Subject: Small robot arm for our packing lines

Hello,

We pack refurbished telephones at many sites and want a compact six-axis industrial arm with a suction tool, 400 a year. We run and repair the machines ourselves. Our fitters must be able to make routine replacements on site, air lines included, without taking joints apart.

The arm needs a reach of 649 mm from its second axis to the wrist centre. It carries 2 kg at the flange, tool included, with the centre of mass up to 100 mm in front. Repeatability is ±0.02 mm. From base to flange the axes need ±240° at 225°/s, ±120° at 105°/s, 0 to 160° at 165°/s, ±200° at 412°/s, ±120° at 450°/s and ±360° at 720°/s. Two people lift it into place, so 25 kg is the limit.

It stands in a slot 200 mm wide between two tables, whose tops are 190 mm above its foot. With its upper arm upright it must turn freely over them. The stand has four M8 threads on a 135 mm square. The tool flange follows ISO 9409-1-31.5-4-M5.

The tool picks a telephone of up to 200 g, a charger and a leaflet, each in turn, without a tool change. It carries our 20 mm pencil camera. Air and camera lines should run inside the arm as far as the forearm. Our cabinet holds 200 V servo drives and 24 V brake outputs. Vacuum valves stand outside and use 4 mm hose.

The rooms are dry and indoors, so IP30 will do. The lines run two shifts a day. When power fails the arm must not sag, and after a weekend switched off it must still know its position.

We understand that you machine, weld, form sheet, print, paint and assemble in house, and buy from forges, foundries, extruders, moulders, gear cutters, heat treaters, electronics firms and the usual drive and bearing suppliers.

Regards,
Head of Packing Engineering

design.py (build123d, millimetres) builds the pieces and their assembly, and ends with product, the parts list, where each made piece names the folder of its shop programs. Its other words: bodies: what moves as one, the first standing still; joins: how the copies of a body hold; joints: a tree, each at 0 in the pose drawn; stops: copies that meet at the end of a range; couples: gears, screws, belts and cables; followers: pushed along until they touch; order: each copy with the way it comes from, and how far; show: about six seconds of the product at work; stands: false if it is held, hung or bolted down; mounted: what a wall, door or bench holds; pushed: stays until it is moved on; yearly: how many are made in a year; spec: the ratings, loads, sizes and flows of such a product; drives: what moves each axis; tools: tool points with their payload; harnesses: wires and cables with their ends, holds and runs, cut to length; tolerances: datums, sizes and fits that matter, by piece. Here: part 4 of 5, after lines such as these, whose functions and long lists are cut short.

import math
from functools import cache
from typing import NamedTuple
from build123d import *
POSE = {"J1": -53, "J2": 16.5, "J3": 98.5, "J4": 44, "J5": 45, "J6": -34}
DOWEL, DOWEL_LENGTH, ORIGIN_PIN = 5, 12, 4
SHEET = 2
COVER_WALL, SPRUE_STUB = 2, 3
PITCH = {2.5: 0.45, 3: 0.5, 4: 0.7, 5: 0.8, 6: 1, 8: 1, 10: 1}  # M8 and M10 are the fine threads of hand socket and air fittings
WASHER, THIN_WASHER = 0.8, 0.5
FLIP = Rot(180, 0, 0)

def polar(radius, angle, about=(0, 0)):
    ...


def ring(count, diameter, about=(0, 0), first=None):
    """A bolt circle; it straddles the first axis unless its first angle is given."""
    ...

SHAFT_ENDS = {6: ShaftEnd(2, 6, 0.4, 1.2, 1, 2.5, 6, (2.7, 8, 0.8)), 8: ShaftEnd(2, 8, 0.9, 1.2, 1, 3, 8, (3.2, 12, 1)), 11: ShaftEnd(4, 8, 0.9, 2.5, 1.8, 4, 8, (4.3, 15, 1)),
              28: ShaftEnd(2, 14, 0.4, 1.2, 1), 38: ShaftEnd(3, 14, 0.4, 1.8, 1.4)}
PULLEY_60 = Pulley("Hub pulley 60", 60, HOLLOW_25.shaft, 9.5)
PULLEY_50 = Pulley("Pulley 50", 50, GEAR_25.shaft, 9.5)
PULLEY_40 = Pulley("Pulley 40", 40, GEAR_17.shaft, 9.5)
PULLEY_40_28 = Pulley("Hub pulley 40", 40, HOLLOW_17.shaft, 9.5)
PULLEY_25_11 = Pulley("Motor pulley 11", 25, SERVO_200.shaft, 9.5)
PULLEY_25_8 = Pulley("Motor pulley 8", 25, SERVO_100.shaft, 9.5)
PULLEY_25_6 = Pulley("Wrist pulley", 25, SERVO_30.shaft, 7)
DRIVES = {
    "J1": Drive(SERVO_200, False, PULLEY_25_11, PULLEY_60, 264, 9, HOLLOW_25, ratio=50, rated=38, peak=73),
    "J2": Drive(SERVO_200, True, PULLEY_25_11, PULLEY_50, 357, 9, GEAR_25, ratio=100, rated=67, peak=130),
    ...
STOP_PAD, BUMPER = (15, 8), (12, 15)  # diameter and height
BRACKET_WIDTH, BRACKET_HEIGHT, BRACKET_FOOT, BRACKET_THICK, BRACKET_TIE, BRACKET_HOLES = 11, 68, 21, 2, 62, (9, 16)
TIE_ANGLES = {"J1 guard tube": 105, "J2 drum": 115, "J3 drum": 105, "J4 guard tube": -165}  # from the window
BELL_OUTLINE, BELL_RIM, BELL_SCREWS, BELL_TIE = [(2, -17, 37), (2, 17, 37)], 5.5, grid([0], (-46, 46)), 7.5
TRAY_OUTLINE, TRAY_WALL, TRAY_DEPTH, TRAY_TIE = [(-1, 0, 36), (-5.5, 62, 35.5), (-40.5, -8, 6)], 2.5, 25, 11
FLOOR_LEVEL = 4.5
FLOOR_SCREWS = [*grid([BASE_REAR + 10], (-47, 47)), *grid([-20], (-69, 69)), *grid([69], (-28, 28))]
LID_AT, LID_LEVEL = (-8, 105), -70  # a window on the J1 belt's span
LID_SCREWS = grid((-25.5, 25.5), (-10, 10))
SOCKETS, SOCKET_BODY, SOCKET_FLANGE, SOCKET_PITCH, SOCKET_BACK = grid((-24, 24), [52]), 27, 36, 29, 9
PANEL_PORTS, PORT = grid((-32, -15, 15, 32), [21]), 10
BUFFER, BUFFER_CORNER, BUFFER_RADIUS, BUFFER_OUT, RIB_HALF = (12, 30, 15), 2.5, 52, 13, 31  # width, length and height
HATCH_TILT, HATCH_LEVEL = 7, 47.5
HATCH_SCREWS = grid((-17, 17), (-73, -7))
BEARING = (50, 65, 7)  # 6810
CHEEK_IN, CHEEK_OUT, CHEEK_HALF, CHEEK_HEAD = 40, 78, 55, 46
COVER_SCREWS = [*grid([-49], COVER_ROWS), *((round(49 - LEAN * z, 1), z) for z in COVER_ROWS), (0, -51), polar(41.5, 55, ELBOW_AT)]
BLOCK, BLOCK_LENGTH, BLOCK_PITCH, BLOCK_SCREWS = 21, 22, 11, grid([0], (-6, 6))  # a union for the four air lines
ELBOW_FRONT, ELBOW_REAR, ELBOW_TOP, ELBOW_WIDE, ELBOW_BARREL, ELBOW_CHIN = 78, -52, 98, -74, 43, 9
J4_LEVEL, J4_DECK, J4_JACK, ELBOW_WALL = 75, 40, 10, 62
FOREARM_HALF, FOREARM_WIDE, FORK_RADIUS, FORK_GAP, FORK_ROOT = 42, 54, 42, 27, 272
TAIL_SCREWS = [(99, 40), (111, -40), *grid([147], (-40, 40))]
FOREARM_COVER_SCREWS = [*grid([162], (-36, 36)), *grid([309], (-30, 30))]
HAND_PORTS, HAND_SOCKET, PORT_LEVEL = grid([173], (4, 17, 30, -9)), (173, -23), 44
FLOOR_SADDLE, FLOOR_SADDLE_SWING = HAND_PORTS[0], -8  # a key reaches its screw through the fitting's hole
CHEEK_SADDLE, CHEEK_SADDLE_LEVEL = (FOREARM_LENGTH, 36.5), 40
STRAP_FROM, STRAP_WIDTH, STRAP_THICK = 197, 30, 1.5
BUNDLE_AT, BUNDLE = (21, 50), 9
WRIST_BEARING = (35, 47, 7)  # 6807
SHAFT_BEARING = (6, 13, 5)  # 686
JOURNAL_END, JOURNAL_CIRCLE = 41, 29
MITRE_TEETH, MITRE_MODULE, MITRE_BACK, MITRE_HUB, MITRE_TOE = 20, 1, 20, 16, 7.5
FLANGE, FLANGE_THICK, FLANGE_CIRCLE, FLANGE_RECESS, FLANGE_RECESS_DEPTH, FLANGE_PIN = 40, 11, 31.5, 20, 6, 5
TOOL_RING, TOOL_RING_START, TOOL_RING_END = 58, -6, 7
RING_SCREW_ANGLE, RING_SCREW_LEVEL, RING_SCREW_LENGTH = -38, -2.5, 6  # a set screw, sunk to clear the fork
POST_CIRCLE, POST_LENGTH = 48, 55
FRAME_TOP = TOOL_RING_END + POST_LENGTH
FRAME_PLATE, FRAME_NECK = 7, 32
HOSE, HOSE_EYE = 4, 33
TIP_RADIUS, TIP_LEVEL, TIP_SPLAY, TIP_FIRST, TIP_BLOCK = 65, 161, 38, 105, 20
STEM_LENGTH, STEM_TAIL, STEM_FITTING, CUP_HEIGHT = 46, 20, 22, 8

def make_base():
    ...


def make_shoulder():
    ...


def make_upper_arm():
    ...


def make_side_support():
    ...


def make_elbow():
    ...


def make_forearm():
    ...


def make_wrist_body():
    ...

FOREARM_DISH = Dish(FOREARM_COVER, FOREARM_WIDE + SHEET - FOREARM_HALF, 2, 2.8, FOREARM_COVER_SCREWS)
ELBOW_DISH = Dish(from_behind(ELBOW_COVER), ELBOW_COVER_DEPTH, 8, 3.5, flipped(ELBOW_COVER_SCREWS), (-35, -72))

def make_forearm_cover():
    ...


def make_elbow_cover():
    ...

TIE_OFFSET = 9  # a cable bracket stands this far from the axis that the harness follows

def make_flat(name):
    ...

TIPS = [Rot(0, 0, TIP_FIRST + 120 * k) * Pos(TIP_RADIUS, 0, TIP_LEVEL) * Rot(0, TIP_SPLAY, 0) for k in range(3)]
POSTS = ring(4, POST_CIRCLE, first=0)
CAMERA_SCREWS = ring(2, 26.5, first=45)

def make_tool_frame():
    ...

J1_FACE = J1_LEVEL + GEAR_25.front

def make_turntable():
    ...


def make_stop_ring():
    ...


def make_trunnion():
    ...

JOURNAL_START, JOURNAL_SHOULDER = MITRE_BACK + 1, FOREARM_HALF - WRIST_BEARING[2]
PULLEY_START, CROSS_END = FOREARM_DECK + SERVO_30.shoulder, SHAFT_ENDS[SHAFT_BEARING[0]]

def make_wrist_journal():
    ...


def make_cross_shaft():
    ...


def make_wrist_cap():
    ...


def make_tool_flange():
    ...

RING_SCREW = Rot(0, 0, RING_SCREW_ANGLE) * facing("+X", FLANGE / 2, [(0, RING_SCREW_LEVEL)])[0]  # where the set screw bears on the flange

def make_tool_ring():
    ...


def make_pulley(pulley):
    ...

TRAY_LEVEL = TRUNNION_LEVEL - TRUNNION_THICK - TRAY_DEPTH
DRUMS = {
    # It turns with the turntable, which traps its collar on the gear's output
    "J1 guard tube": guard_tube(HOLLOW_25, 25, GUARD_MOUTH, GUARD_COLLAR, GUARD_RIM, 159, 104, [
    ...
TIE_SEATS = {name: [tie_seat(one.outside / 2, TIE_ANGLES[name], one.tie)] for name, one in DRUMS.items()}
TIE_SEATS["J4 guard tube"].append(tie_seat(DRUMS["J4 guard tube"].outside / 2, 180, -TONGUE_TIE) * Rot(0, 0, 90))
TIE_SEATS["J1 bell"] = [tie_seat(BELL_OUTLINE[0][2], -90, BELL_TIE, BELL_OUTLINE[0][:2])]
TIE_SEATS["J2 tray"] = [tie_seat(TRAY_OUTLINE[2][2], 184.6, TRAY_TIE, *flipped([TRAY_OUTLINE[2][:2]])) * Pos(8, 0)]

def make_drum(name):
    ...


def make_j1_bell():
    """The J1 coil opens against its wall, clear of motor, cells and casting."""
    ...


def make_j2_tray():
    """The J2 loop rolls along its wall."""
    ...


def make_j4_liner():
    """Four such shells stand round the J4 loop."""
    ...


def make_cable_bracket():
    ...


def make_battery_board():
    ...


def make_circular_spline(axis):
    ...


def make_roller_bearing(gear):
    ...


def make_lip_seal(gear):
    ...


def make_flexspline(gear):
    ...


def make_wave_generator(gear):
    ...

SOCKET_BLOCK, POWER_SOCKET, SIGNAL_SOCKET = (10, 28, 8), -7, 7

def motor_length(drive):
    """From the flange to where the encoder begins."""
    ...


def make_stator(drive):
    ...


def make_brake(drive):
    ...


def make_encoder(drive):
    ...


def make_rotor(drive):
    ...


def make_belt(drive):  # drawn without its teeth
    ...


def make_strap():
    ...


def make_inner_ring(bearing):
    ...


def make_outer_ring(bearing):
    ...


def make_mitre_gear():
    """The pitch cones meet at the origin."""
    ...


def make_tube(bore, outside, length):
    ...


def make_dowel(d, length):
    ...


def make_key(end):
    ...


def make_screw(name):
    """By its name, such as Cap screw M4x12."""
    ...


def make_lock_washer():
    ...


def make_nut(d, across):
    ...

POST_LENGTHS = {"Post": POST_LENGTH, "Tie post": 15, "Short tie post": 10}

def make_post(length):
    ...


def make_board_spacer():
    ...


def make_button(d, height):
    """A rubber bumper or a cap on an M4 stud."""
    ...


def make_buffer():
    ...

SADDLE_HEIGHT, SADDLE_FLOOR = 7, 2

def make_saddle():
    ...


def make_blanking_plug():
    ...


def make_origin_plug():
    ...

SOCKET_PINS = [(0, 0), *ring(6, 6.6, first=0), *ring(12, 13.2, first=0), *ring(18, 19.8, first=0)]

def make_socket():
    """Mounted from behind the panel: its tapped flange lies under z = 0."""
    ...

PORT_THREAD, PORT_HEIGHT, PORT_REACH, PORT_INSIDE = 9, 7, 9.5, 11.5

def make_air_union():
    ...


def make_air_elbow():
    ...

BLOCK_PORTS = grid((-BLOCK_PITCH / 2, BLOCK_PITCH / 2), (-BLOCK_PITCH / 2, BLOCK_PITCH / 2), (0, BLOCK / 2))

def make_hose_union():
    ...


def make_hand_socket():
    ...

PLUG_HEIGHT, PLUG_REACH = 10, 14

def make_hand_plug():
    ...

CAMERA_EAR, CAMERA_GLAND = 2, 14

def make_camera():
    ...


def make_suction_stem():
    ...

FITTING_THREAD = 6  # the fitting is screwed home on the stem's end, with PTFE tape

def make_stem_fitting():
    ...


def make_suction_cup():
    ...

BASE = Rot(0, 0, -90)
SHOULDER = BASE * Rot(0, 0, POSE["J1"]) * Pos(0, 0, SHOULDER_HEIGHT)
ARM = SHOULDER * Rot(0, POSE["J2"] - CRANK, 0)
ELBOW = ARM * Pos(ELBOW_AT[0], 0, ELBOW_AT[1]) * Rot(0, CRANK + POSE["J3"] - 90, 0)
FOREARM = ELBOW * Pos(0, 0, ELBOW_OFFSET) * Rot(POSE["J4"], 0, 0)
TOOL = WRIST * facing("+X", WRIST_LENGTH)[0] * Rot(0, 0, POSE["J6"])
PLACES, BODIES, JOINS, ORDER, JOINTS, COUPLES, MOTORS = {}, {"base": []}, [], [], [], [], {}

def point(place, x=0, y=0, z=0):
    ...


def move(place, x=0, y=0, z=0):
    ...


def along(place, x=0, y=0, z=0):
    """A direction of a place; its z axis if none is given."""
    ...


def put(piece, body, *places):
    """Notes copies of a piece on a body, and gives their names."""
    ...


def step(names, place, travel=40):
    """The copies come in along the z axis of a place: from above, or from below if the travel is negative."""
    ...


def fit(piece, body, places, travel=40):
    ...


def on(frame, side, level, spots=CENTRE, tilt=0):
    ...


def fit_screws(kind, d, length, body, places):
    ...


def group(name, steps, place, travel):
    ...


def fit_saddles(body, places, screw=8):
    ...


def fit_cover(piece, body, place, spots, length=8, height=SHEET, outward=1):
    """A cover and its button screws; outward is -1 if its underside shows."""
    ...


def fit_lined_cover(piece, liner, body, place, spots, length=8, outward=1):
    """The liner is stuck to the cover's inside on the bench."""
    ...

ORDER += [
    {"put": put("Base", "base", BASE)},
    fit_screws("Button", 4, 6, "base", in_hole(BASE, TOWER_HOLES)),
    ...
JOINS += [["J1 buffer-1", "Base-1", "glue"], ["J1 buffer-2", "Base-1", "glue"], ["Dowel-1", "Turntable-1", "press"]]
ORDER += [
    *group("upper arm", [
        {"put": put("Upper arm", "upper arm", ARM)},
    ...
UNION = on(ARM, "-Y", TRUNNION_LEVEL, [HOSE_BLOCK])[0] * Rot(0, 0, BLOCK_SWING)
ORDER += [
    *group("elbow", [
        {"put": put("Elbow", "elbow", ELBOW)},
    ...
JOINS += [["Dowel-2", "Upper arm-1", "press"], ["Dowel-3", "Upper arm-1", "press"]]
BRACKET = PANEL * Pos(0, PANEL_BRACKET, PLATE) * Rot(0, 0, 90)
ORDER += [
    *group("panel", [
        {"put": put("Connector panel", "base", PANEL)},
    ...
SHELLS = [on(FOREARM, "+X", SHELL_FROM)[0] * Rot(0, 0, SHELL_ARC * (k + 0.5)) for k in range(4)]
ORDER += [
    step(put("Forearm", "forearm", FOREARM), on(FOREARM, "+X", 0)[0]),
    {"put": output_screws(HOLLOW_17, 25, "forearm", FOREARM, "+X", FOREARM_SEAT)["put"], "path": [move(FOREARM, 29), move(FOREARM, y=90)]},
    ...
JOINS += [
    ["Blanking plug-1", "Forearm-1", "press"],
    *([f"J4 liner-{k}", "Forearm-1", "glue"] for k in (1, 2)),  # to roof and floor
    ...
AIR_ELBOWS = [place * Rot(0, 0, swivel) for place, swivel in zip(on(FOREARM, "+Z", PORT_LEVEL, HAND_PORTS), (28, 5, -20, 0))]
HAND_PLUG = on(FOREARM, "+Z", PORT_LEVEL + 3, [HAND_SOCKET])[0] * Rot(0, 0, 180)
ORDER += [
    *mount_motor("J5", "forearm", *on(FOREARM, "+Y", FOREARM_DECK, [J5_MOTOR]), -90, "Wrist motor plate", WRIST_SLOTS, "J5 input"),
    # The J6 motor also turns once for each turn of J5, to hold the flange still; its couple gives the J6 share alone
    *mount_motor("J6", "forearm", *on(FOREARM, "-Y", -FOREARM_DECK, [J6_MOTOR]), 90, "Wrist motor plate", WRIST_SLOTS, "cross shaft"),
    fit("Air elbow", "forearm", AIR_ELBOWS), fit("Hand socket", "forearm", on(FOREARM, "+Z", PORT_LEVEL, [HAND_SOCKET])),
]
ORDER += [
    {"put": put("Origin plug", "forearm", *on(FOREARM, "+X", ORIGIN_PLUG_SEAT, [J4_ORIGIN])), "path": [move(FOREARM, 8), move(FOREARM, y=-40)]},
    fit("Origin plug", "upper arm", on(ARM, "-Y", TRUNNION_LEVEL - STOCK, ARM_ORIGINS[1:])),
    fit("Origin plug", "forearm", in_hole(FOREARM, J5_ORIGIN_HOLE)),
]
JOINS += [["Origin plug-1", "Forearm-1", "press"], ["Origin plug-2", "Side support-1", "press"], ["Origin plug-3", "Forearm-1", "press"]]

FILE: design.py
# Covers, once the harness is laid
ORDER += [
    *fit_lined_cover("Bottom plate", "J1 liner", "base", BASE * Pos(0, 0, FLOOR_LEVEL - SHEET), FLOOR_SCREWS, 6, outward=-1),
    *fit_cover("Belt lid", "base", *on(BASE, "-Y", LID_LEVEL, [LID_AT]), LID_SCREWS),
    *fit_cover("Shoulder cover", "shoulder", *on(SHOULDER, "+X", HATCH_LEVEL, tilt=HATCH_TILT), HATCH_SCREWS, 6),
    *fit_cover("Belt cover", "upper arm", *on(ARM, "-Y", CHEEK_OUT + SHEET), COVER_SCREWS, outward=-1),
    *fit_lined_cover("Cable cover", "J2 liner", "upper arm", *on(ARM, "-Y", -CHEEK_OUT), COVER_SCREWS),
    *fit_cover("Elbow cover", "elbow", *on(ELBOW, "-X", ELBOW_REAR), ELBOW_DISH.screws, 20, ELBOW_DISH.depth),
    *(step(put("J4 liner", "forearm", shell), *on(FOREARM, side, 0)) for shell, side in zip(SHELLS[1::2], ("-Y", "+Y"))),
    *fit_cover("Forearm plate", "forearm", *on(FOREARM, "-Y", FOREARM_WIDE + SHEET), TAIL_SCREWS, outward=-1),
    *fit_cover("Forearm plate", "forearm", *on(FOREARM, "-Y", -FOREARM_WIDE), TAIL_SCREWS),
    *fit_cover("Forearm cover", "forearm", *on(FOREARM, "+Y", FOREARM_HALF), FOREARM_COVER_SCREWS, 20, FOREARM_DISH.depth),
    *fit_cover("Forearm cover", "forearm", *on(FOREARM, "-Y", -FOREARM_HALF), FOREARM_COVER_SCREWS, 20, FOREARM_DISH.depth),
]

# Suction tool
STEMS = [TOOL * tip for tip in TIPS]
FITTINGS = [stem * FLIP * Pos(0, 0, STEM_TAIL - FITTING_THREAD) for stem in STEMS]
ORDER += [
    *group("tool ring", [{"put": put("Tool ring", "flange", TOOL)}, fit("Dowel", "flange", TOOL * Pos(FLANGE_CIRCLE / 2, 0, -5.5))], TOOL, 40),
    fit_screws("Cap", 5, 16, "flange", on(TOOL, "+Z", TOOL_RING_END, ring(4, FLANGE_CIRCLE))),
    fit("Post", "flange", on(TOOL, "+Z", TOOL_RING_END, POSTS)), fit_screws("Set", 4, RING_SCREW_LENGTH, "flange", TOOL * RING_SCREW * Pos(0, 0, RING_SCREW_LENGTH)),
    *group("tool", [
        {"put": put("Tool frame", "flange", TOOL)}, fit("Camera", "flange", TOOL * Pos(0, 0, FRAME_TOP), -90),
        fit("Tapping screw 2.9x9.5", "flange", on(TOOL, "-Z", FRAME_TOP - CAMERA_EAR, CAMERA_SCREWS)),
        *(one for stem, fitting in zip(STEMS, FITTINGS) for one in (
            fit("Suction stem", "flange", stem), fit("Thin nut M6", "flange", on(stem, "-Z", -TIP_BLOCK / 2), 12),
            fit("Stem fitting", "flange", fitting, 8), fit("Suction cup", "flange", stem * Pos(0, 0, STEM_LENGTH))))], TOOL, 40),
    *({"put": put(piece, "flange", TOOL * Pos(x, y, FRAME_TOP + FRAME_PLATE + lift)), "path": [move(TOOL, z=14), move(TOOL, 3 * x, 3 * y)]}
      for x, y in POSTS for piece, lift in (("Washer M4", 0), ("Cap screw M4x12", WASHER))),
    *fit_saddles("forearm", [FOREARM * Pos(*CHEEK_SADDLE, CHEEK_SADDLE_LEVEL) * Rot(0, 0, -90)]),
    fit("Hand plug", "forearm", HAND_PLUG),
    {"put": put("Strap", "forearm", *on(FOREARM, "+X", STRAP_FROM + STRAP_WIDTH / 2)), "in_place": "tied"},  # closed by hook and loop
]
JOINS += [
    ["Dowel-4", "Tool ring-1", "press"],
    ["Strap-1", "Forearm cover-1", "tie"],  # wrapped round the forearm and both its covers, and closed on itself
    *([f"Suction cup-{k}", f"Suction stem-{k}", "press"] for k in (1, 2, 3)),  # stretched over the stem's nipple
]


# ================================================================ Wiring
# The controller stands in its own cabinet, with the drivers, the brake outputs and the stop circuit that cuts them. Through the base's two sockets come:
#   Power socket   outer ring: U, V and W of each motor from its own driver, 200 V: 1.4 A (J1, J2), 1 A (J3, J4), 0.4 A (J5, J6); the drivers limit the
#                  current to the gears' peak torque, 2.3 A at most; middle ring: earth only, as a barrier; inner ring: 24 V 0.3 A from a brake output
#                  each to the J2, J3 and J5 brakes, on a supply of their own
#   Signal socket  5 V 0.1 A, a serial pair and the screen of each encoder; 5 V 0.2 A, a data pair and the screen to the hand socket, for the camera
#   Battery board  3.6 V, 20 uA for each encoder's turn counter
#   Earth          from the power socket to the panel, and from there to a screw in each link up to the forearm: 0.06 ohm in all
# Vacuum pump and valves stand outside too: three of the four air lines each serve one cup, and the fourth is a spare.
# The two harnesses part under the cable cover, so that either can be drawn back through its hollow gear to change the J1 or J4 belt.
# Inside the arm they are single PTFE wires, thin screened data pairs and hoses. Where they move they lie loose and greased, without a sleeve.
ENCODER_AMPS, BRAKE_AMPS, DATA_PAIR, HAND_CABLE = 0.1, 0.3, 1.8, 2.6
LOWER_BUNDLE, UPPER_BUNDLE = 13.4, 12
EARTH_WIRE, ENCODER_WIRE, HAND_WIRE = "AWG18 PTFE flex green-yellow", "AWG28 PTFE flex", "AWG26 PTFE flex"
HAND_LINES = [("HAND_5V", "brown", 0.2), ("HAND_0V", "white", 0.2), ("HAND_D+", "blue", 0.01), ("HAND_D-", "black", 0.01), ("HAND_SCREEN", "grey", 0)]
BATTERY_LINES = [("BAT", "orange", 0.001), ("LG", "brown", 0.001)]
BOARD_PINS = [net for _ in DRIVES for net, *_ in BATTERY_LINES]
PHASE_PINS, EARTH_PINS, BRAKE_PINS = range(20, 38), range(8, 20), range(2, 8)
# The inline pairs under the cable cover: housing, place, and what each carries
COUPLINGS = {"motors": ("Micro-Fit 2x7", (-28, -64, 150), ("J4", "J5", "J6")),
             "wrist encoders": ("DF11 2x7", (28, -69, 150), ("J5", "J6")), "J4 and hand": ("DF11 2x6", (30, -59, 150), ("J4", "hand"))}
HAND_COUPLING = FOREARM * Pos(208, -4, 19) * Rot(0, 0, -58)
AIR_LINES = range(1, len(HAND_PORTS) + 1)


def end(copy, by, place, at, out, **more):
    return {"on": copy, "by": by, "at": point(place, *at), "out": along(place, *out), **more}


def coupling(body, by, place, at, out, mate):
    """One half of an inline pair."""
    return {"body": body, "by": by, "at": point(place, *at), "out": along(place, *out), "row": along(place, 1), "mates": mate}


def cheek_ends(hand, other):
    """Where a harness meets the other one."""
    ends = {name: coupling("upper arm", by, ARM, at, (0, 0, hand), f"{other}.{name}") for name, (by, at, _) in COUPLINGS.items()}
    return ends | {f"union {k}": end("Hose union-1", "fitting", UNION, (x, hand * (BLOCK_LENGTH / 2 + 2.5), z), (0, hand, 0)) for k, (x, z) in zip(AIR_LINES, BLOCK_PORTS)}


def earth_end(number, *out):
    place = PLACES["Earth lock washer"][number - 1]
    return end(f"Earth screw M4x6-{number}", "ring M4", place, (0, 0, WASHER), out, row=along(place), mm2=2.5)


def motor_ends(*axes):
    ends = {}
    for axis in axes:
        drive = DRIVES[axis]
        x, z = (drive.servo.frame + SOCKET_BLOCK[0]) / 2, -motor_length(drive) - SOCKET_BLOCK[2]
        for name, plug, y in (("motor", f"Micro-Fit 2x{2 + drive.brake}", POWER_SOCKET), ("encoder", "JST GH 7", SIGNAL_SOCKET)):
            ends[f"{axis} {name}"] = end(f"{axis} encoder-1", plug, MOTORS[axis], (x, y, z), (0, 0, -1), row=along(MOTORS[axis], y=1), keyed="marker sleeve and housing colour")
    return ends


def hold(place, at, direction, **kind):
    return {**kind, "at": point(place, *at), "along": along(place, *direction)}


def saddle_hold(number, bundle, off_middle=0):
    return hold(PLACES["Tie saddle"][number - 1], (0, off_middle, SADDLE_HEIGHT + bundle / 2), (0, 1, 0), tie=f"Tie saddle-{number}")


def lead(place, *spots):
    return [point(place, *spot) for spot in spots]


def drum_hold(name, bundle, rise=0):
    return hold(PLACES[name][0] * TIE_SEATS[name][0], (0, 0, bundle / 2), (1, rise, 0), tie=f"{name}-1")


def wall_hold(name, seat, wall, bundle):
    """On the inside of a guide's wall."""
    return hold(PLACES[name][0] * TIE_SEATS[name][seat], (0, 0, -wall - bundle / 2 - 0.2), (1, 0, 0), tie=f"{name}-1")


def round_drum(name, spots):
    """Spots (radius, angle, level), with the angles counted from the window toward the tie."""
    return lead(PLACES[name][0], *((*polar(radius, math.copysign(1, TIE_ANGLES[name]) * angle), z) for radius, angle, z in spots))


def through_drum(name, bundle):
    """Along a drum's bore, out of its window and round to its tie."""
    r, z, angle = (DRUMS[name].outside + bundle) / 2, DRUMS[name].tie, abs(TIE_ANGLES[name])
    return round_drum(name, [(3.5, -125, z - 26), (4.5, -25, z - 13), (r - 6, 22, z - 5), *((r + 1, step, z - 2) for step in range(65, angle - 30, 70))])


def coil(name, radius, angle, level):
    """From a drum's tie round its axis by an angle, to a level."""
    count, start = round(angle / 50), DRUMS[name].tie
    return round_drum(name, [(radius, abs(TIE_ANGLES[name]) + angle * k / count, start + (level - start) * k / count) for k in range(1, count)])


def hairpin(name, radius, out, back, level):
    """From a drum's tie round its axis, and back at another level. The bend travels half as far as the joint."""
    start, turn = DRUMS[name].tie, abs(TIE_ANGLES[name]) + out
    bend = (level - start) / 2
    return round_drum(name, [*((radius, turn - angle, start) for angle in reversed(range(0, out - 20, 40))),
                             *((radius, turn + math.degrees(ahead / radius), start + bend + z) for ahead, z in (polar(bend, angle) for angle in (-45, 0, 45))),
                             *((radius, turn - angle, level) for angle in range(0, back - 20, 40))])


def tied(*via):
    return {"via": list(via), "cover": "ties"}


def braided(*via):
    return {"via": list(via), "cover": "braid"}


def hose(start, stop, colour):
    return {"kind": f"{colour} PU hose {HOSE}x2.5", "d": HOSE, "from": start, "to": stop}


def motor_lines(axis):
    drive = DRIVES[axis]
    size = "AWG24 PTFE flex 600 V" if drive.servo.amps >= 1 else "AWG26 PTFE flex 600 V"
    lines = [(f"{axis}_{phase}", colour, drive.servo.amps) for phase, colour in zip("UVW", ("red", "white", "black"))] + [("PE", "green-yellow", 0)]
    lines += [(f"{axis}_BK+", "yellow", BRAKE_AMPS), (f"{axis}_BK-", "blue", BRAKE_AMPS)] * drive.brake
    return [(net, f"{size} {colour}", amps) for net, colour, amps in lines]


def signal_lines(unit):
    if unit == "hand":
        return HAND_LINES
    lines = [("5V", "red", ENCODER_AMPS), ("0V", "black", ENCODER_AMPS), ("D+", "blue", 0.01), ("D-", "violet", 0.01), ("SCREEN", "grey", 0)]
    return [(f"{unit}_{net}", colour, amps) for net, colour, amps in lines] + BATTERY_LINES


def coupled(name, lines_of):
    """Each unit that an inline pair carries, with its first pin there."""
    units = COUPLINGS[name][2]
    return {unit: (name, 1 + sum(len(lines_of(before)) for before in units[:k])) for k, unit in enumerate(units)}


COUPLED_MOTORS = coupled("motors", motor_lines)
COUPLED_SIGNALS = coupled("wrist encoders", signal_lines) | coupled("J4 and hand", signal_lines)


def cores(unit, start, stop):
    """start and stop: an end and its first pin."""
    return [[net, str(start[1] + k), str(stop[1] + k), colour, amps] for k, (net, colour, amps) in enumerate(signal_lines(unit))]


def hand_cable(start, stop):
    return {"kind": f"{len(HAND_LINES)}x0.08 screened robot cable, twisted pairs and drain wire", "d": HAND_CABLE, "from": start, "to": stop, "cores": cores("hand", (start, 1), (stop, 1))}


def data_pair(unit, start, stop):
    """The screen's drain wire has its own contact."""
    return {"kind": "3x0.08 screened robot cable, twisted pair and drain wire", "d": DATA_PAIR, "from": start[0], "to": stop[0], "cores": cores(unit, start, stop)[2:5]}


def supply_wires(unit, start, stop, cells=None):
    """5 V and battery; cells gives the battery board's pins in turn."""
    lines, size = cores(unit, start, stop), HAND_WIRE if unit == "hand" else ENCODER_WIRE
    return [[net, f"battery.{next(cells)}" if cells and net in BOARD_PINS else f"{start[0]}.{first}", f"{stop[0]}.{last}", f"{size} {colour}", amps]
            for net, first, last, colour, amps in lines[:2] + lines[5:]]


def lower_harness():
    ends = {name: end(f"{piece}-1", "lead", PLACES[piece][0], (0, 0, -SOCKET_BACK), (0, 0, -1), amps=5, mm2=1,
                      pins={str(k + 1): point(PLACES[piece][0], *pin, -SOCKET_BACK) for k, pin in enumerate(SOCKET_PINS)})
            for name, piece in (("power", "Power socket"), ("signal", "Signal socket"))}
    ends |= {"earth": earth_end(5, -1), "bond": earth_end(6, -1), "shoulder earth": earth_end(1, 0, 1), "arm earth": earth_end(3, 3, -1),
             "battery": {"board": "Battery board-1", "ref": "J1"},
             **motor_ends("J1", "J2", "J3"), **cheek_ends(-1, "Upper"),
             **{f"air {k}": end(f"Air union-{k}", "fitting", PLACES["Air union"][k - 1], (0, 0, -PORT_INSIDE), (0, 0, -1)) for k in AIR_LINES}}
    phases, earths, brakes, cells = map(iter, (PHASE_PINS, EARTH_PINS, BRAKE_PINS, range(1, len(BOARD_PINS) + 1)))
    wires = [["PE", start, f"{stop}.1", EARTH_WIRE] for start, stop in ((f"power.{next(earths)}", "earth"), ("bond.1", "shoulder earth"), ("shoulder earth.1", "arm earth"))]
    for axis in DRIVES:
        stop, first = COUPLED_MOTORS.get(axis, (f"{axis} motor", 1))
        wires += [[net, f"power.{next(earths if net == 'PE' else brakes if 'BK' in net else phases)}", f"{stop}.{first + k}", wire, amps]
                  for k, (net, wire, amps) in enumerate(motor_lines(axis))]
    cables = [hose(f"air {k}", f"union {k}", "blue soft") for k in AIR_LINES]
    for k, unit in enumerate((*DRIVES, "hand")):
        start, stop = ("signal", 1 + k * len(HAND_LINES)), COUPLED_SIGNALS.get(unit, (f"{unit} encoder", 1))
        cables.append(data_pair(unit, start, stop))
        wires += supply_wires(unit, start, stop, cells)
    holds = {"base": hold(BRACKET, (-TIE_OFFSET, 0, BRACKET_TIE), (0, 0, 1), tie="Cable bracket-1"),
             **{name: hold(BASE, (x, 61.5, 16), (1, 0, 0), by="tape", on="Base-1") for name, x in (("wall", -26), ("corner", 26))},
             "bell": wall_hold("J1 bell", 0, COVER_WALL, LOWER_BUNDLE), "J1 tube": drum_hold("J1 guard tube", LOWER_BUNDLE, 0.2), "shoulder": saddle_hold(1, LOWER_BUNDLE, -5.5),
             "J2 drum": drum_hold("J2 drum", LOWER_BUNDLE, 0.1), "tray": wall_hold("J2 tray", 0, TRAY_WALL, LOWER_BUNDLE), "cheek": saddle_hold(2, LOWER_BUNDLE)}
    runs = [
        ["power", 76, *lead(BASE, (-115, -18, 32)), "base"],
        ["power", 80, *lead(BASE, (-116, -28, 62), (-126, -38, 76)), "earth"],
        ["bond", 110, *lead(BASE, (-128, -10, 72), (-110, -16, 50), (-106, -14, 24)), "base"],
        ["signal", 76, *lead(BASE, (-115, 18, 32)), "base"],
        braided("base", 135, *lead(BASE, (-102, 10, 13), (-100, 32, 12), (-60, 46, 14)), "wall", 53, "corner", 140, *lead(BASE, (48, 46, 40), (44, 34, 88), (42, 12, 98)), "battery"),
        *([f"air {k}", length, "base"] for k, length in zip(AIR_LINES, (68, 59, 59, 68))),
        ["base", 68, *lead(BASE, (-62, 22, 15)), "J1 motor"],
        ["base", 68, *lead(BASE, (-62, 16, 15)), "J1 encoder"],
        braided("base", 104, *lead(BASE, (-50, -16, 15), (-30, -42, 13)), "bell"),
        ["J1 tube", 535, *coil("J1 guard tube", 28, 1065 + POSE["J1"], J1_FACE - BELL_RIM - BELL_TIE), "bell"],
        braided("shoulder", 200, *through_drum("J1 guard tube", LOWER_BUNDLE), "J1 tube"),
        ["shoulder", 68, *lead(SHOULDER, (3, 2, -48), (17, -3, -34)), "shoulder earth"],
        tied("shoulder", 160, *lead(SHOULDER, (0, 1, -26), (0, -6, -6), (0, -22, 2)), *through_drum("J2 drum", LOWER_BUNDLE), "J2 drum"),
        ["J2 drum", 208, *lead(ARM, *((x, TRAY_LEVEL + TRAY_TIE, z) for x, z in ((6, -21), (22, 0), (21, 40), (-6, 68), (-33, 40)))), "tray"],
        tied("tray", 218, *lead(ARM, (-30, -64, -28), (-2, -63, -41), (27, -62, -30), (38, -61, 0), (38, -60, 55)), "cheek"),
        ["cheek", 60, "arm earth"],
        ["cheek", 105, *lead(ARM, (24, -54, 124), (14, -48, 152)), "J2 motor"],
        ["cheek", 130, *lead(ARM, (-2, -54, 104), (-15, -54, 124), (-14, -46, 151)), "J2 encoder"],
        ["cheek", 148, *lead(ARM, (-4, -58, 103), (-19, -56, 124), (-15, -50, 168)), "J3 motor"],
        ["cheek", 125, *lead(ARM, (24, -56, 124), (17, -54, 164), (13, -42, 178)), "J3 encoder"],
        ["cheek", 98, *lead(ARM, (-12, -68, 103)), "motors"],
        *(["cheek", 65, name] for name in list(COUPLINGS)[1:]),
        *(["cheek", length, f"union {k}"] for k, length in zip(AIR_LINES, (40, 40, 37, 37))),
    ]
    return {"name": "Lower", "after": "@panel", "ends": ends, "holds": holds, "runs": runs, "wires": wires, "cables": cables}


def upper_harness():
    ends = {"arm earth": earth_end(4, 1, -2), "elbow earth": earth_end(2, 0, -1), "forearm earth": earth_end(7, 0, 1),
            "hand": coupling("forearm", "JST SM 5", HAND_COUPLING, (0, 0, 0), (0, 1, 0), "Hand.plug"), **motor_ends("J4", "J5", "J6"), **cheek_ends(1, "Lower"),
            **{f"air {k}": end(f"Air elbow-{k}", "fitting", AIR_ELBOWS[k - 1], (0, 0, -PORT_INSIDE), (0, 0, -1)) for k in AIR_LINES}}
    wires = [["PE", f"{start} earth.1", f"{stop} earth.1", EARTH_WIRE] for start, stop in (("arm", "elbow"), ("elbow", "forearm"))]
    wires += [[net, f"{start}.{first + k}", f"{axis} motor.{k + 1}", wire, amps] for axis, (start, first) in COUPLED_MOTORS.items() for k, (net, wire, amps) in enumerate(motor_lines(axis))]
    cables = [hose(f"union {k}", f"air {k}", "blue soft") for k in AIR_LINES]
    for unit, start in COUPLED_SIGNALS.items():
        stop = (f"{unit} encoder" if unit in DRIVES else unit, 1)
        cables.append(data_pair(unit, start, stop))
        wires += supply_wires(unit, start, stop)
    tube = DRUMS["J4 guard tube"]
    holds = {"cheek": saddle_hold(3, UPPER_BUNDLE), "J3 drum": drum_hold("J3 drum", UPPER_BUNDLE), "elbow": wall_hold("J4 guard tube", 1, (tube.outside - tube.bore) / 2, UPPER_BUNDLE),
             "wall": hold(ELBOW, (-15, -30.5, 43), (1, 0, 0), by="tape", on="Elbow-1"), "J4 tube": drum_hold("J4 guard tube", UPPER_BUNDLE, 0.05), "forearm": saddle_hold(5, UPPER_BUNDLE), "post": saddle_hold(4, 6)}
    runs = [
        *([name, length, "cheek"] for name, length in zip(COUPLINGS, (79, 67, 66))),
        *([f"union {k}", length, "cheek"] for k, length in zip(AIR_LINES, (80, 80, 75, 75))),
        ["arm earth", 60, *lead(ARM, (0, -54, 186)), "cheek"],
        braided("cheek", 208, *lead(ARM, (34, -67, 282), (42, -58, 302)), *through_drum("J3 drum", UPPER_BUNDLE), "J3 drum"),
        ["J3 drum", 156, *lead(ELBOW, (0, -3, -22), (-18, -3, -16), (-32, -2, 14), (-18, -1, 45)), "elbow"],
        ["elbow", 122, *lead(ELBOW, (26, 5, 45), (22, 19, 45), (-10, 24, 52), (-40, 24, 56)), "elbow earth"],
        ["elbow", 74, *lead(ELBOW, (26, -6, 45), (20, -22, 43), (2, -29, 43)), "wall"],
        ["wall", 65, *lead(ELBOW, (-42, -26, 50)), "J4 motor"],
        ["wall", 85, *lead(ELBOW, (-46, -26, 58), (-40, -23, 77)), "J4 encoder"],
        tied("elbow", 193, *through_drum("J4 guard tube", UPPER_BUNDLE), "J4 tube"),
        ["J4 tube", 194, *hairpin("J4 guard tube", 27, 205, 65, FLOOR_SADDLE[0] - J4_DECK), "forearm"],
        ["forearm", 54, *lead(FOREARM, (184, 23, -24)), "post"],
        ["post", 140, *lead(FOREARM, (222, 18, -18), (216, -8, 0), (216, -34, 18), (210, -51, 21)), "J5 motor"],
        ["post", 149, *lead(FOREARM, (224, 16, -19), (216, -8, 4), (214, -34, 28), (197, -50, 29)), "J5 encoder"],
        ["post", 75, *lead(FOREARM, (226, 32, -4), (230, 32, 14)), "J6 motor"],
        ["post", 80, *lead(FOREARM, (232, 33, -6), (243, 32, 13)), "J6 encoder"],
        ["post", 82, *lead(FOREARM, (226, 32, -10), (236, 30, 12)), "hand"],
        ["forearm", 124, *lead(FOREARM, (172, 36, -24), (152, 47, -12), (122, 45, -4)), "forearm earth"],
        *(["forearm", length, *lead(FOREARM, (x + 4, 22 + y / 4, -12), (x + 2, 8 + 0.7 * y, 8)), f"air {k}"] for k, (x, y), length in zip(AIR_LINES, HAND_PORTS, (80, 80, 85, 85))),
    ]
    return {"name": "Upper", "after": "Hand socket-1", "ends": ends, "holds": holds, "runs": runs, "wires": wires, "cables": cables}


def hand_harness():
    ends = {"socket": end("Hand socket-1", "lead", PLACES["Hand socket"][0], (0, 0, -PORT_THREAD), (0, 0, -1), row=along(FOREARM, 1), pitch=1),
            # its contacts pass the socket's hole, then click into the housing
            "plug": coupling("forearm", "JST SM 5", HAND_COUPLING, (0, 0, 0), (0, -1, 0), "Upper.hand") | {"fitted_in_place": True}}
    return {"name": "Hand", "after": "Hand socket-1", "ends": ends, "runs": [["socket", 38, "plug"]], "cables": [hand_cable("socket", "plug")]}


def tool_harness():
    ends = {"plug": end("Hand socket-1", "M8 5", HAND_PLUG, (PLUG_REACH, 0, PLUG_HEIGHT), (1, 0, 0), drawn="Hand plug-1"),
            "camera": end("Camera-1", "lead", TOOL, (0, 0, FRAME_TOP - CAMERA_GLAND), (0, 0, -1), row=along(TOOL, 1), pitch=1)}
    for k in (1, 2, 3):
        ends[f"port {k}"] = end(f"Air elbow-{k}", "fitting", AIR_ELBOWS[k - 1], (PORT_REACH, 0, PORT_HEIGHT), (1, 0, 0))
        ends[f"cup {k}"] = end(f"Stem fitting-{k}", "fitting", FITTINGS[k - 1], (0, 0, STEM_FITTING), (0, 0, 1))
    holds = {"strap": hold(FOREARM, (STRAP_FROM + STRAP_WIDTH / 2, *BUNDLE_AT), (1, 0, 0), by="Strap-1"),
             "cheek": saddle_hold(6, 13), "fork": hold(FOREARM, (376, 50, 60), (4, 2, 0))}
    runs = [
        braided("plug", 150, *lead(FOREARM, (132, -12, 68), (138, 8, 84), (172, 21, 68)), "strap"),
        *([f"port {k + 1}", length, "strap"] for k, length in enumerate((34, 30, 32))),
        braided("strap", 127, *lead(FOREARM, (285, 42, 57)), "cheek", 46, "fork"),
        ["fork", 458, *lead(FOREARM, (436, 80, 65), (482, 105, 57), (497, 120, 13), (478, 90, -30)), *lead(TOOL, (-8.5, 32, 56), (-8.5, 32, 76)), "cup 1"],
        ["fork", 490, *lead(FOREARM, (447, 110, 30), (480, 150, -19), (450, 125, -70)), *lead(TOOL, (42, 0, 30), (32, -8.5, 56), (32, -8.5, 76)), "cup 3"],
        ["cheek", 535, *lead(FOREARM, (362, 75, 42), (385, 140, -2), (392, 150, -45), (380, 110, -65)),
         *lead(TOOL, (46, -14, 22), (8, -44, 26), (-23, -24, 52), (-23, -23, 76)), "cup 2"],
        braided("fork", 385, *lead(FOREARM, (400, 97, 39), (426, 156, 1), (441, 170, -43), (435, 110, -61)), *lead(TOOL, (26, 28, 22), (6, 7, 26)), "camera"),
    ]
    return {"name": "Tool", "after": "Hand plug-1", "ends": ends, "holds": holds, "runs": runs,
            "cables": [hand_cable("plug", "camera"), *(hose(f"port {k}", f"cup {k}", "white") for k in (1, 2, 3))]}


HARNESSES = [lower_harness(), upper_harness(), hand_harness(), tool_harness()]


def copies(name, piece):
    return [place * piece for place in PLACES[name]]


if __name__ == "__main__":
    assembly = Compound(children=[
        *copies("Base", make_base()),  # Base
        *copies("Shoulder", make_shoulder()),  # Shoulder
        *copies("Upper arm", make_upper_arm()),  # Upper arm
        *copies("Side support", make_side_support()),  # Side support

        *copies("Elbow", make_elbow()),  # Elbow
        *copies("Forearm", make_forearm()),  # Forearm
        *copies("Wrist body", make_wrist_body()),  # Wrist body
        *copies("Turntable", make_turntable()),  # Turntable
        *copies("J1 guard tube", make_drum("J1 guard tube")),  # J1 guard tube
        *copies("J2 drum", make_drum("J2 drum")),  # J2 drum
        *copies("J3 drum", make_drum("J3 drum")),  # J3 drum
        *copies("J4 guard tube", make_drum("J4 guard tube")),  # J4 guard tube
        *copies("J1 bell", make_j1_bell()),  # J1 bell
        *copies("J2 tray", make_j2_tray()),  # J2 tray
        *copies("J1 liner", make_flat("J1 liner")),  # J1 liner
        *copies("J2 liner", make_flat("J2 liner")),  # J2 liner
        *copies("J4 wear ring", make_flat("J4 wear ring")),  # J4 wear ring
        *copies("J4 liner", make_j4_liner()),  # J4 liner
        *copies("Bearing retainer", make_flat("Bearing retainer")),  # Bearing retainer
        *copies("Trunnion", make_trunnion()),  # Trunnion
        *copies("Wrist journal", make_wrist_journal()),  # Wrist journal
        *copies("Cross shaft", make_cross_shaft()),  # Cross shaft
        *copies("Wrist cap", make_wrist_cap()),  # Wrist cap
        *copies("Tool flange", make_tool_flange()),  # Tool flange
        *copies("Tool ring", make_tool_ring()),  # Tool ring
        *copies("Tool frame", make_tool_frame()),  # Tool frame
        *copies("Forearm cover", make_forearm_cover()),  # Forearm cover
        *copies("Elbow cover", make_elbow_cover()),  # Elbow cover
        *copies("Cable bracket", make_cable_bracket()),  # Cable bracket
        *copies("Battery board", make_battery_board()),  # Battery board
        *copies("Bottom plate", make_flat("Bottom plate")),  # Bottom plate
        *copies("Belt lid", make_flat("Belt lid")),  # Belt lid
        *copies("Battery cover", make_flat("Battery cover")),  # Battery cover
        *copies("Connector panel", make_flat("Connector panel")),  # Connector panel
        *copies("Stop ring", make_stop_ring()),  # Stop ring
        *copies("Shoulder cover", make_flat("Shoulder cover")),  # Shoulder cover
        *copies("Belt cover", make_flat("Belt cover")),  # Belt cover
        *copies("Cable cover", make_flat("Cable cover")),  # Cable cover
        *copies("Forearm plate", make_flat("Forearm plate")),  # Forearm plate
        *copies("J1 motor plate", make_flat("J1 motor plate")),  # J1 motor plate
        *copies("J2 motor plate", make_flat("J2 motor plate")),  # J2 motor plate
        *copies("J3 motor plate", make_flat("J3 motor plate")),  # J3 motor plate
        *copies("J4 motor plate", make_flat("J4 motor plate")),  # J4 motor plate
        *copies("Wrist motor plate", make_flat("Wrist motor plate")),  # Wrist motor plate
        *copies("Hub pulley 60", make_pulley(PULLEY_60)),  # Hub pulley 60
        *copies("Hub pulley 40", make_pulley(PULLEY_40_28)),  # Hub pulley 40
        *copies("Pulley 50", make_pulley(PULLEY_50)),  # Pulley 50
        *copies("Pulley 40", make_pulley(PULLEY_40)),  # Pulley 40
        *copies("Motor pulley 11", make_pulley(PULLEY_25_11)),  # Motor pulley 11
        *copies("Motor pulley 8", make_pulley(PULLEY_25_8)),  # Motor pulley 8
        *copies("Wrist pulley", make_pulley(PULLEY_25_6)),  # Wrist pulley
        *copies("J1 circular spline", make_circular_spline("J1")),  # J1 circular spline
        *copies("J1 roller bearing", make_roller_bearing(DRIVES["J1"].gear)),  # J1 roller bearing
        *copies("J1 lip seal", make_lip_seal(DRIVES["J1"].gear)),  # J1 lip seal
        *copies("J1 flexspline", make_flexspline(DRIVES["J1"].gear)),  # J1 flexspline
        *copies("J1 wave generator", make_wave_generator(DRIVES["J1"].gear)),  # J1 wave generator
        *copies("J1 stator", make_stator(DRIVES["J1"])),  # J1 stator
        *copies("J1 rotor", make_rotor(DRIVES["J1"])),  # J1 rotor
        *copies("J1 encoder", make_encoder(DRIVES["J1"])),  # J1 encoder
        *copies("J1 belt", make_belt(DRIVES["J1"])),  # J1 belt
        *copies("J2 circular spline", make_circular_spline("J2")),  # J2 circular spline
        *copies("J2 roller bearing", make_roller_bearing(DRIVES["J2"].gear)),  # J2 roller bearing
        *copies("J2 lip seal", make_lip_seal(DRIVES["J2"].gear)),  # J2 lip seal
        *copies("J2 flexspline", make_flexspline(DRIVES["J2"].gear)),  # J2 flexspline
        *copies("J2 wave generator", make_wave_generator(DRIVES["J2"].gear)),  # J2 wave generator
        *copies("J2 stator", make_stator(DRIVES["J2"])),  # J2 stator
        *copies("J2 rotor", make_rotor(DRIVES["J2"])),  # J2 rotor
        *copies("J2 encoder", make_encoder(DRIVES["J2"])),  # J2 encoder
        *copies("J2 brake", make_brake(DRIVES["J2"])),  # J2 brake
        *copies("J2 belt", make_belt(DRIVES["J2"])),  # J2 belt
        *copies("J3 circular spline", make_circular_spline("J3")),  # J3 circular spline
        *copies("J3 roller bearing", make_roller_bearing(DRIVES["J3"].gear)),  # J3 roller bearing
        *copies("J3 lip seal", make_lip_seal(DRIVES["J3"].gear)),  # J3 lip seal
        *copies("J3 flexspline", make_flexspline(DRIVES["J3"].gear)),  # J3 flexspline
        *copies("J3 wave generator", make_wave_generator(DRIVES["J3"].gear)),  # J3 wave generator
        *copies("J3 stator", make_stator(DRIVES["J3"])),  # J3 stator
        *copies("J3 rotor", make_rotor(DRIVES["J3"])),  # J3 rotor
        *copies("J3 encoder", make_encoder(DRIVES["J3"])),  # J3 encoder
        *copies("J3 brake", make_brake(DRIVES["J3"])),  # J3 brake
        *copies("J3 belt", make_belt(DRIVES["J3"])),  # J3 belt
        *copies("J4 circular spline", make_circular_spline("J4")),  # J4 circular spline
        *copies("J4 roller bearing", make_roller_bearing(DRIVES["J4"].gear)),  # J4 roller bearing
        *copies("J4 lip seal", make_lip_seal(DRIVES["J4"].gear)),  # J4 lip seal
        *copies("J4 flexspline", make_flexspline(DRIVES["J4"].gear)),  # J4 flexspline
        *copies("J4 wave generator", make_wave_generator(DRIVES["J4"].gear)),  # J4 wave generator
        *copies("J4 stator", make_stator(DRIVES["J4"])),  # J4 stator
        *copies("J4 rotor", make_rotor(DRIVES["J4"])),  # J4 rotor
        *copies("J4 encoder", make_encoder(DRIVES["J4"])),  # J4 encoder
        *copies("J4 belt", make_belt(DRIVES["J4"])),  # J4 belt
        *copies("J5 circular spline", make_circular_spline("J5")),  # J5 circular spline
        *copies("J5 roller bearing", make_roller_bearing(DRIVES["J5"].gear)),  # J5 roller bearing
        *copies("J5 lip seal", make_lip_seal(DRIVES["J5"].gear)),  # J5 lip seal
        *copies("J5 flexspline", make_flexspline(DRIVES["J5"].gear)),  # J5 flexspline
        *copies("J5 wave generator", make_wave_generator(DRIVES["J5"].gear)),  # J5 wave generator
        *copies("J5 stator", make_stator(DRIVES["J5"])),  # J5 stator
        *copies("J5 rotor", make_rotor(DRIVES["J5"])),  # J5 rotor
        *copies("J5 encoder", make_encoder(DRIVES["J5"])),  # J5 encoder
        *copies("J5 brake", make_brake(DRIVES["J5"])),  # J5 brake
        *copies("J5 belt", make_belt(DRIVES["J5"])),  # J5 belt
        *copies("J6 circular spline", make_circular_spline("J6")),  # J6 circular spline
        *copies("J6 roller bearing", make_roller_bearing(DRIVES["J6"].gear)),  # J6 roller bearing
        *copies("J6 lip seal", make_lip_seal(DRIVES["J6"].gear)),  # J6 lip seal
        *copies("J6 flexspline", make_flexspline(DRIVES["J6"].gear)),  # J6 flexspline
        *copies("J6 wave generator", make_wave_generator(DRIVES["J6"].gear)),  # J6 wave generator
        *copies("J6 stator", make_stator(DRIVES["J6"])),  # J6 stator
        *copies("J6 rotor", make_rotor(DRIVES["J6"])),  # J6 rotor
        *copies("J6 encoder", make_encoder(DRIVES["J6"])),  # J6 encoder
        *copies("J6 belt", make_belt(DRIVES["J6"])),  # J6 belt
        *copies("Bearing 6810 inner ring", make_inner_ring(BEARING)),  # Bearing 6810 inner ring
        *copies("Bearing 6810 outer ring", make_outer_ring(BEARING)),  # Bearing 6810 outer ring
        *copies("Bearing 6807 inner ring", make_inner_ring(WRIST_BEARING)),  # Bearing 6807 inner ring
        *copies("Bearing 6807 outer ring", make_outer_ring(WRIST_BEARING)),  # Bearing 6807 outer ring
        *copies("Bearing 686 inner ring", make_inner_ring(SHAFT_BEARING)),  # Bearing 686 inner ring
        *copies("Bearing 686 outer ring", make_outer_ring(SHAFT_BEARING)),  # Bearing 686 outer ring
        *copies("Mitre gear", make_mitre_gear()),  # Mitre gear
        *copies("Shaft spacer", make_tube(6.1, 8, PULLEY_START - JOURNAL_END)),  # Shaft spacer
        *copies("Bearing spacer", make_tube(6.1, 8, JOURNAL_END - JOURNAL_START - 2 * SHAFT_BEARING[2])),  # Bearing spacer
        *copies("Mitre shim", make_tube(6.1, 8, JOURNAL_START - MITRE_BACK)),  # Mitre shim
        *copies("Dowel", make_dowel(DOWEL, DOWEL_LENGTH)),  # Dowel
        *copies("J1 buffer", make_buffer()),  # J1 buffer
        *copies("Key 2x6", make_key(SHAFT_ENDS[6])),  # Key 2x6
        *copies("Key 2x8", make_key(SHAFT_ENDS[8])),  # Key 2x8
        *copies("Key 4x8", make_key(SHAFT_ENDS[11])),  # Key 4x8
        *copies("Key 2x14", make_key(SHAFT_ENDS[28])),  # Key 2x14
        *copies("Key 3x14", make_key(SHAFT_ENDS[38])),  # Key 3x14
        *copies("End washer M2.5", make_tube(*SHAFT_ENDS[6].washer)),  # End washer M2.5
        *copies("End washer M3", make_tube(*SHAFT_ENDS[8].washer)),  # End washer M3
        *copies("End washer M4", make_tube(*SHAFT_ENDS[11].washer)),  # End washer M4
        *copies("Post", make_post(POST_LENGTH)),  # Post
        *copies("Short tie post", make_post(POST_LENGTHS["Short tie post"])),  # Short tie post
        *copies("Tie post", make_post(POST_LENGTHS["Tie post"])),  # Tie post
        *copies("Board spacer", make_board_spacer()),  # Board spacer
        *copies("Bumper", make_button(*BUMPER)),  # Bumper
        *copies("Stop pad", make_button(*STOP_PAD)),  # Stop pad
        *copies("Grease cap", make_button(15, 5)),  # Grease cap
        *copies("Tie saddle", make_saddle()),  # Tie saddle
        *copies("Blanking plug", make_blanking_plug()),  # Blanking plug
        *copies("Origin plug", make_origin_plug()),  # Origin plug
        *copies("Power socket", make_socket()),  # Power socket
        *copies("Signal socket", make_socket()),  # Signal socket
        *copies("Air union", make_air_union()),  # Air union
        *copies("Air elbow", make_air_elbow()),  # Air elbow
        *copies("Hose union", make_hose_union()),  # Hose union
        *copies("Hand socket", make_hand_socket()),  # Hand socket
        *copies("Hand plug", make_hand_plug()),  # Hand plug
        *copies("Camera", make_camera()),  # Camera
        *copies("Suction stem", make_suction_stem()),  # Suction stem
        *copies("Stem fitting", make_stem_fitting()),  # Stem fitting
        *copies("Suction cup", make_suction_cup()),  # Suction cup
        *copies("Strap", make_strap()),  # Strap
        *copies("Washer M3", make_tube(3.2, 7, THIN_WASHER)),  # Washer M3
        *copies("Washer M4", make_tube(4.3, 9, WASHER)),  # Washer M4
        *copies("Earth lock washer", make_lock_washer()),  # Earth lock washer
        *copies("Thin nut M6", make_nut(6, 10)),  # Thin nut M6
        *copies("Bulkhead nut", make_nut(PORT, 12)),  # Bulkhead nut
        *copies("Button screw M2.5x6", make_screw("Button screw M2.5x6")),  # Button screw M2.5x6
        *copies("Button screw M3x6", make_screw("Button screw M3x6")),  # Button screw M3x6
        *copies("Button screw M3x8", make_screw("Button screw M3x8")),  # Button screw M3x8
        *copies("Button screw M3x20", make_screw("Button screw M3x20")),  # Button screw M3x20
        *copies("Button screw M4x6", make_screw("Button screw M4x6")),  # Button screw M4x6
        *copies("Button screw M4x8", make_screw("Button screw M4x8")),  # Button screw M4x8
        *copies("Button screw M4x12", make_screw("Button screw M4x12")),  # Button screw M4x12
        *copies("Countersunk screw M3x6", make_screw("Countersunk screw M3x6")),  # Countersunk screw M3x6
        *copies("Cap screw M2.5x8", make_screw("Cap screw M2.5x8")),  # Cap screw M2.5x8
        *copies("Cap screw M2.5x10", make_screw("Cap screw M2.5x10")),  # Cap screw M2.5x10
        *copies("Cap screw M2.5x20", make_screw("Cap screw M2.5x20")),  # Cap screw M2.5x20
        *copies("Cap screw M2.5x25", make_screw("Cap screw M2.5x25")),  # Cap screw M2.5x25
        *copies("Cap screw M3x6", make_screw("Cap screw M3x6")),  # Cap screw M3x6
        *copies("Cap screw M3x8", make_screw("Cap screw M3x8")),  # Cap screw M3x8
        *copies("Cap screw M3x10", make_screw("Cap screw M3x10")),  # Cap screw M3x10
        *copies("Cap screw M3x12", make_screw("Cap screw M3x12")),  # Cap screw M3x12
        *copies("Cap screw M3x14", make_screw("Cap screw M3x14")),  # Cap screw M3x14
        *copies("Cap screw M3x25", make_screw("Cap screw M3x25")),  # Cap screw M3x25
        *copies("Cap screw M4x10", make_screw("Cap screw M4x10")),  # Cap screw M4x10
        *copies("Cap screw M4x12", make_screw("Cap screw M4x12")),  # Cap screw M4x12
        *copies("Cap screw M4x16", make_screw("Cap screw M4x16")),  # Cap screw M4x16
        *copies("Cap screw M4x25", make_screw("Cap screw M4x25")),  # Cap screw M4x25
        *copies("Cap screw M5x16", make_screw("Cap screw M5x16")),  # Cap screw M5x16
        *copies("Cap screw M5x20", make_screw("Cap screw M5x20")),  # Cap screw M5x20
        *copies("Earth screw M4x6", make_screw("Earth screw M4x6")),  # Earth screw M4x6
        *copies("Set screw M4x6", make_screw("Set screw M4x6")),  # Set screw M4x6
        *copies("Tapping screw 2.9x9.5", make_screw("Tapping screw 2.9x9.5")),  # Tapping screw 2.9x9.5
    ])


# ================================================================ Product
def made(material, finish, *names):
    return {name: {"folder": name.lower().replace(" ", "_"), "material": material, "finish": finish} for name in names}


def bought(name, material, finish, grams, *threads):
    return {"bought": name, "material": material, "finish": finish, "grams": round(grams, 1), **({"threads": list(threads)} if threads else {})}


def thread(male, d, start, end, spot=(0, 0)):
    return {"male": male, "d": d, "pitch": PITCH[d], "from": [*spot, start], "to": [*spot, end]}


def end_thread(shaft, tip):
    end = SHAFT_ENDS[shaft]
    return [thread(False, end.screw, tip, tip - math.copysign(end.screw_length, tip))] if end.screw else []


def drive_pieces(axis, drive):
    gear, servo = drive.gear, drive.servo
    reducer = f"strain wave reducer size {gear.size}, {drive.ratio}:1, sealed unit with crossed rollers"
    motor = f"AC servo motor {servo.watts} W 200 V with {'24 V brake and ' * drive.brake}absolute encoder"
    spline, rollers, cup, generator = (share * gear.grams for share in gear.shares)
    holes = [thread(False, gear.out_screw, gear.front, gear.front - 2 * gear.out_screw, spot) for spot in ring(gear.out_count, gear.out_circle)]
    return {
        f"{axis} circular spline": bought(reducer, "steel", "steel", spline),
        f"{axis} roller bearing": bought(reducer, "steel", "steel", rollers),
        f"{axis} lip seal": bought(reducer, "rubber NBR", "black rubber", 0.005 * gear.grams),
        f"{axis} flexspline": bought(reducer, "steel", "steel", cup, *holes),
        f"{axis} wave generator": bought(reducer, "steel", "steel", generator, *end_thread(gear.shaft, -gear.shoulder - gear.seat)),
        f"{axis} stator": bought(motor, "steel", "black paint", 0.66 * servo.grams),
        f"{axis} rotor": bought(motor, "steel", "steel", 0.22 * servo.grams, *end_thread(servo.shaft, servo.shoulder + servo.seat)),
        f"{axis} encoder": bought(motor, "PBT-GF30", "black plastic", 0.12 * servo.grams),
        **({f"{axis} brake": bought(motor, "steel", "dark grey paint", 0.45 * servo.grams)} if drive.brake else {}),
        f"{axis} belt": bought(f"toothed belt {drive.belt}-3M-{drive.belt_width}", "rubber CR", "black rubber", drive.belt * drive.belt_width / 400),
    }


GREY = "#c9cbcb paint"
STANDARDS = {"Cap": "ISO4762", "Button": "ISO7380", "Earth": "ISO7380", "Countersunk": "ISO10642", "Set": "ISO4026", "Tapping": "TAPPING"}
product = {
    "name": "Compact six-axis industrial arm with suction tool",
    "yearly": 400,
    "pieces": {
        **made("aluminium A356", GREY, "Base", "Shoulder", "Upper arm", "Side support", "Elbow", "Forearm"),
        **made("aluminium 6061-T6", GREY, "Wrist body", "Turntable", "Wrist cap"),
        **made("acetal (POM)", "white plastic", *DRUMS, "J1 bell", "J2 tray"),
        **made("PET", "white plastic", "J1 liner", "J2 liner", "J4 liner", "J4 wear ring"),
        **made("aluminium 7075-T6", "dark grey anodised", "Stop ring"),
        **made("aluminium 6061-T6", "black anodised", "Tool ring"),
        **made("aluminium 7075-T6", "aluminium", "Trunnion", "Wrist journal", *(p.name for p in (PULLEY_60, PULLEY_50, PULLEY_40, PULLEY_40_28, PULLEY_25_11, PULLEY_25_8, PULLEY_25_6))),
        **made("hardened shaft steel", "steel", "Cross shaft"),
        **made("steel C45", "nickel", "Tool flange"),
        **made("aluminium 5052-H32", GREY, "Shoulder cover", "Belt cover", "Cable cover", "Forearm plate"),
        **made("steel DC01", GREY, "Belt lid", "Battery cover"),
        **made("steel DC01", "zinc steel", "Bottom plate", "Connector panel", "Cable bracket", "Bearing retainer"),
        **made("mild steel S235", "zinc steel", "J1 motor plate", "J2 motor plate", "J3 motor plate", "J4 motor plate", "Wrist motor plate"),
        **made("ABS", "#cdd0d3 plastic", "Forearm cover", "Elbow cover"),
        **made("PETG", "#b5ab74 plastic", "Tool frame"),
        **made("FR4", "green plastic", "Battery board"),
        **{name: piece for axis, drive in DRIVES.items() for name, piece in drive_pieces(axis, drive).items()},
        **{f"Bearing 6810 {part} ring": bought("ball bearing 6810-2RS C3 50x65x7", "bearing steel", "steel", 26) for part in ("inner", "outer")},
        **{f"Bearing 6807 {part} ring": bought("ball bearing 6807-2RS C3 35x47x7", "bearing steel", "steel", 15) for part in ("inner", "outer")},
        **{f"Bearing 686 {part} ring": {"bought": "BEARING 686"} for part in ("inner", "outer")},
        "Mitre gear": bought("mitre gear module 1, 20 teeth, bore 6 with keyway, hardened", "hardened steel", "blackened steel", 17),
        "Shaft spacer": bought("precision spacer 6x8x3", "steel", "steel", 0.6),
        "Bearing spacer": bought("precision spacer 6x8x10", "steel", "steel", 1.7),
        "Mitre shim": bought("precision spacer 6x8x1, in steps of 0.05", "steel", "steel", 0.2),
        "Dowel": {"bought": f"ISO2338 {DOWEL}x{DOWEL_LENGTH}"},
        "J1 buffer": bought("urethane buffer block {}x{}x{}, 95 Shore A".format(*BUFFER), "polyurethane rubber", "black rubber", 6),
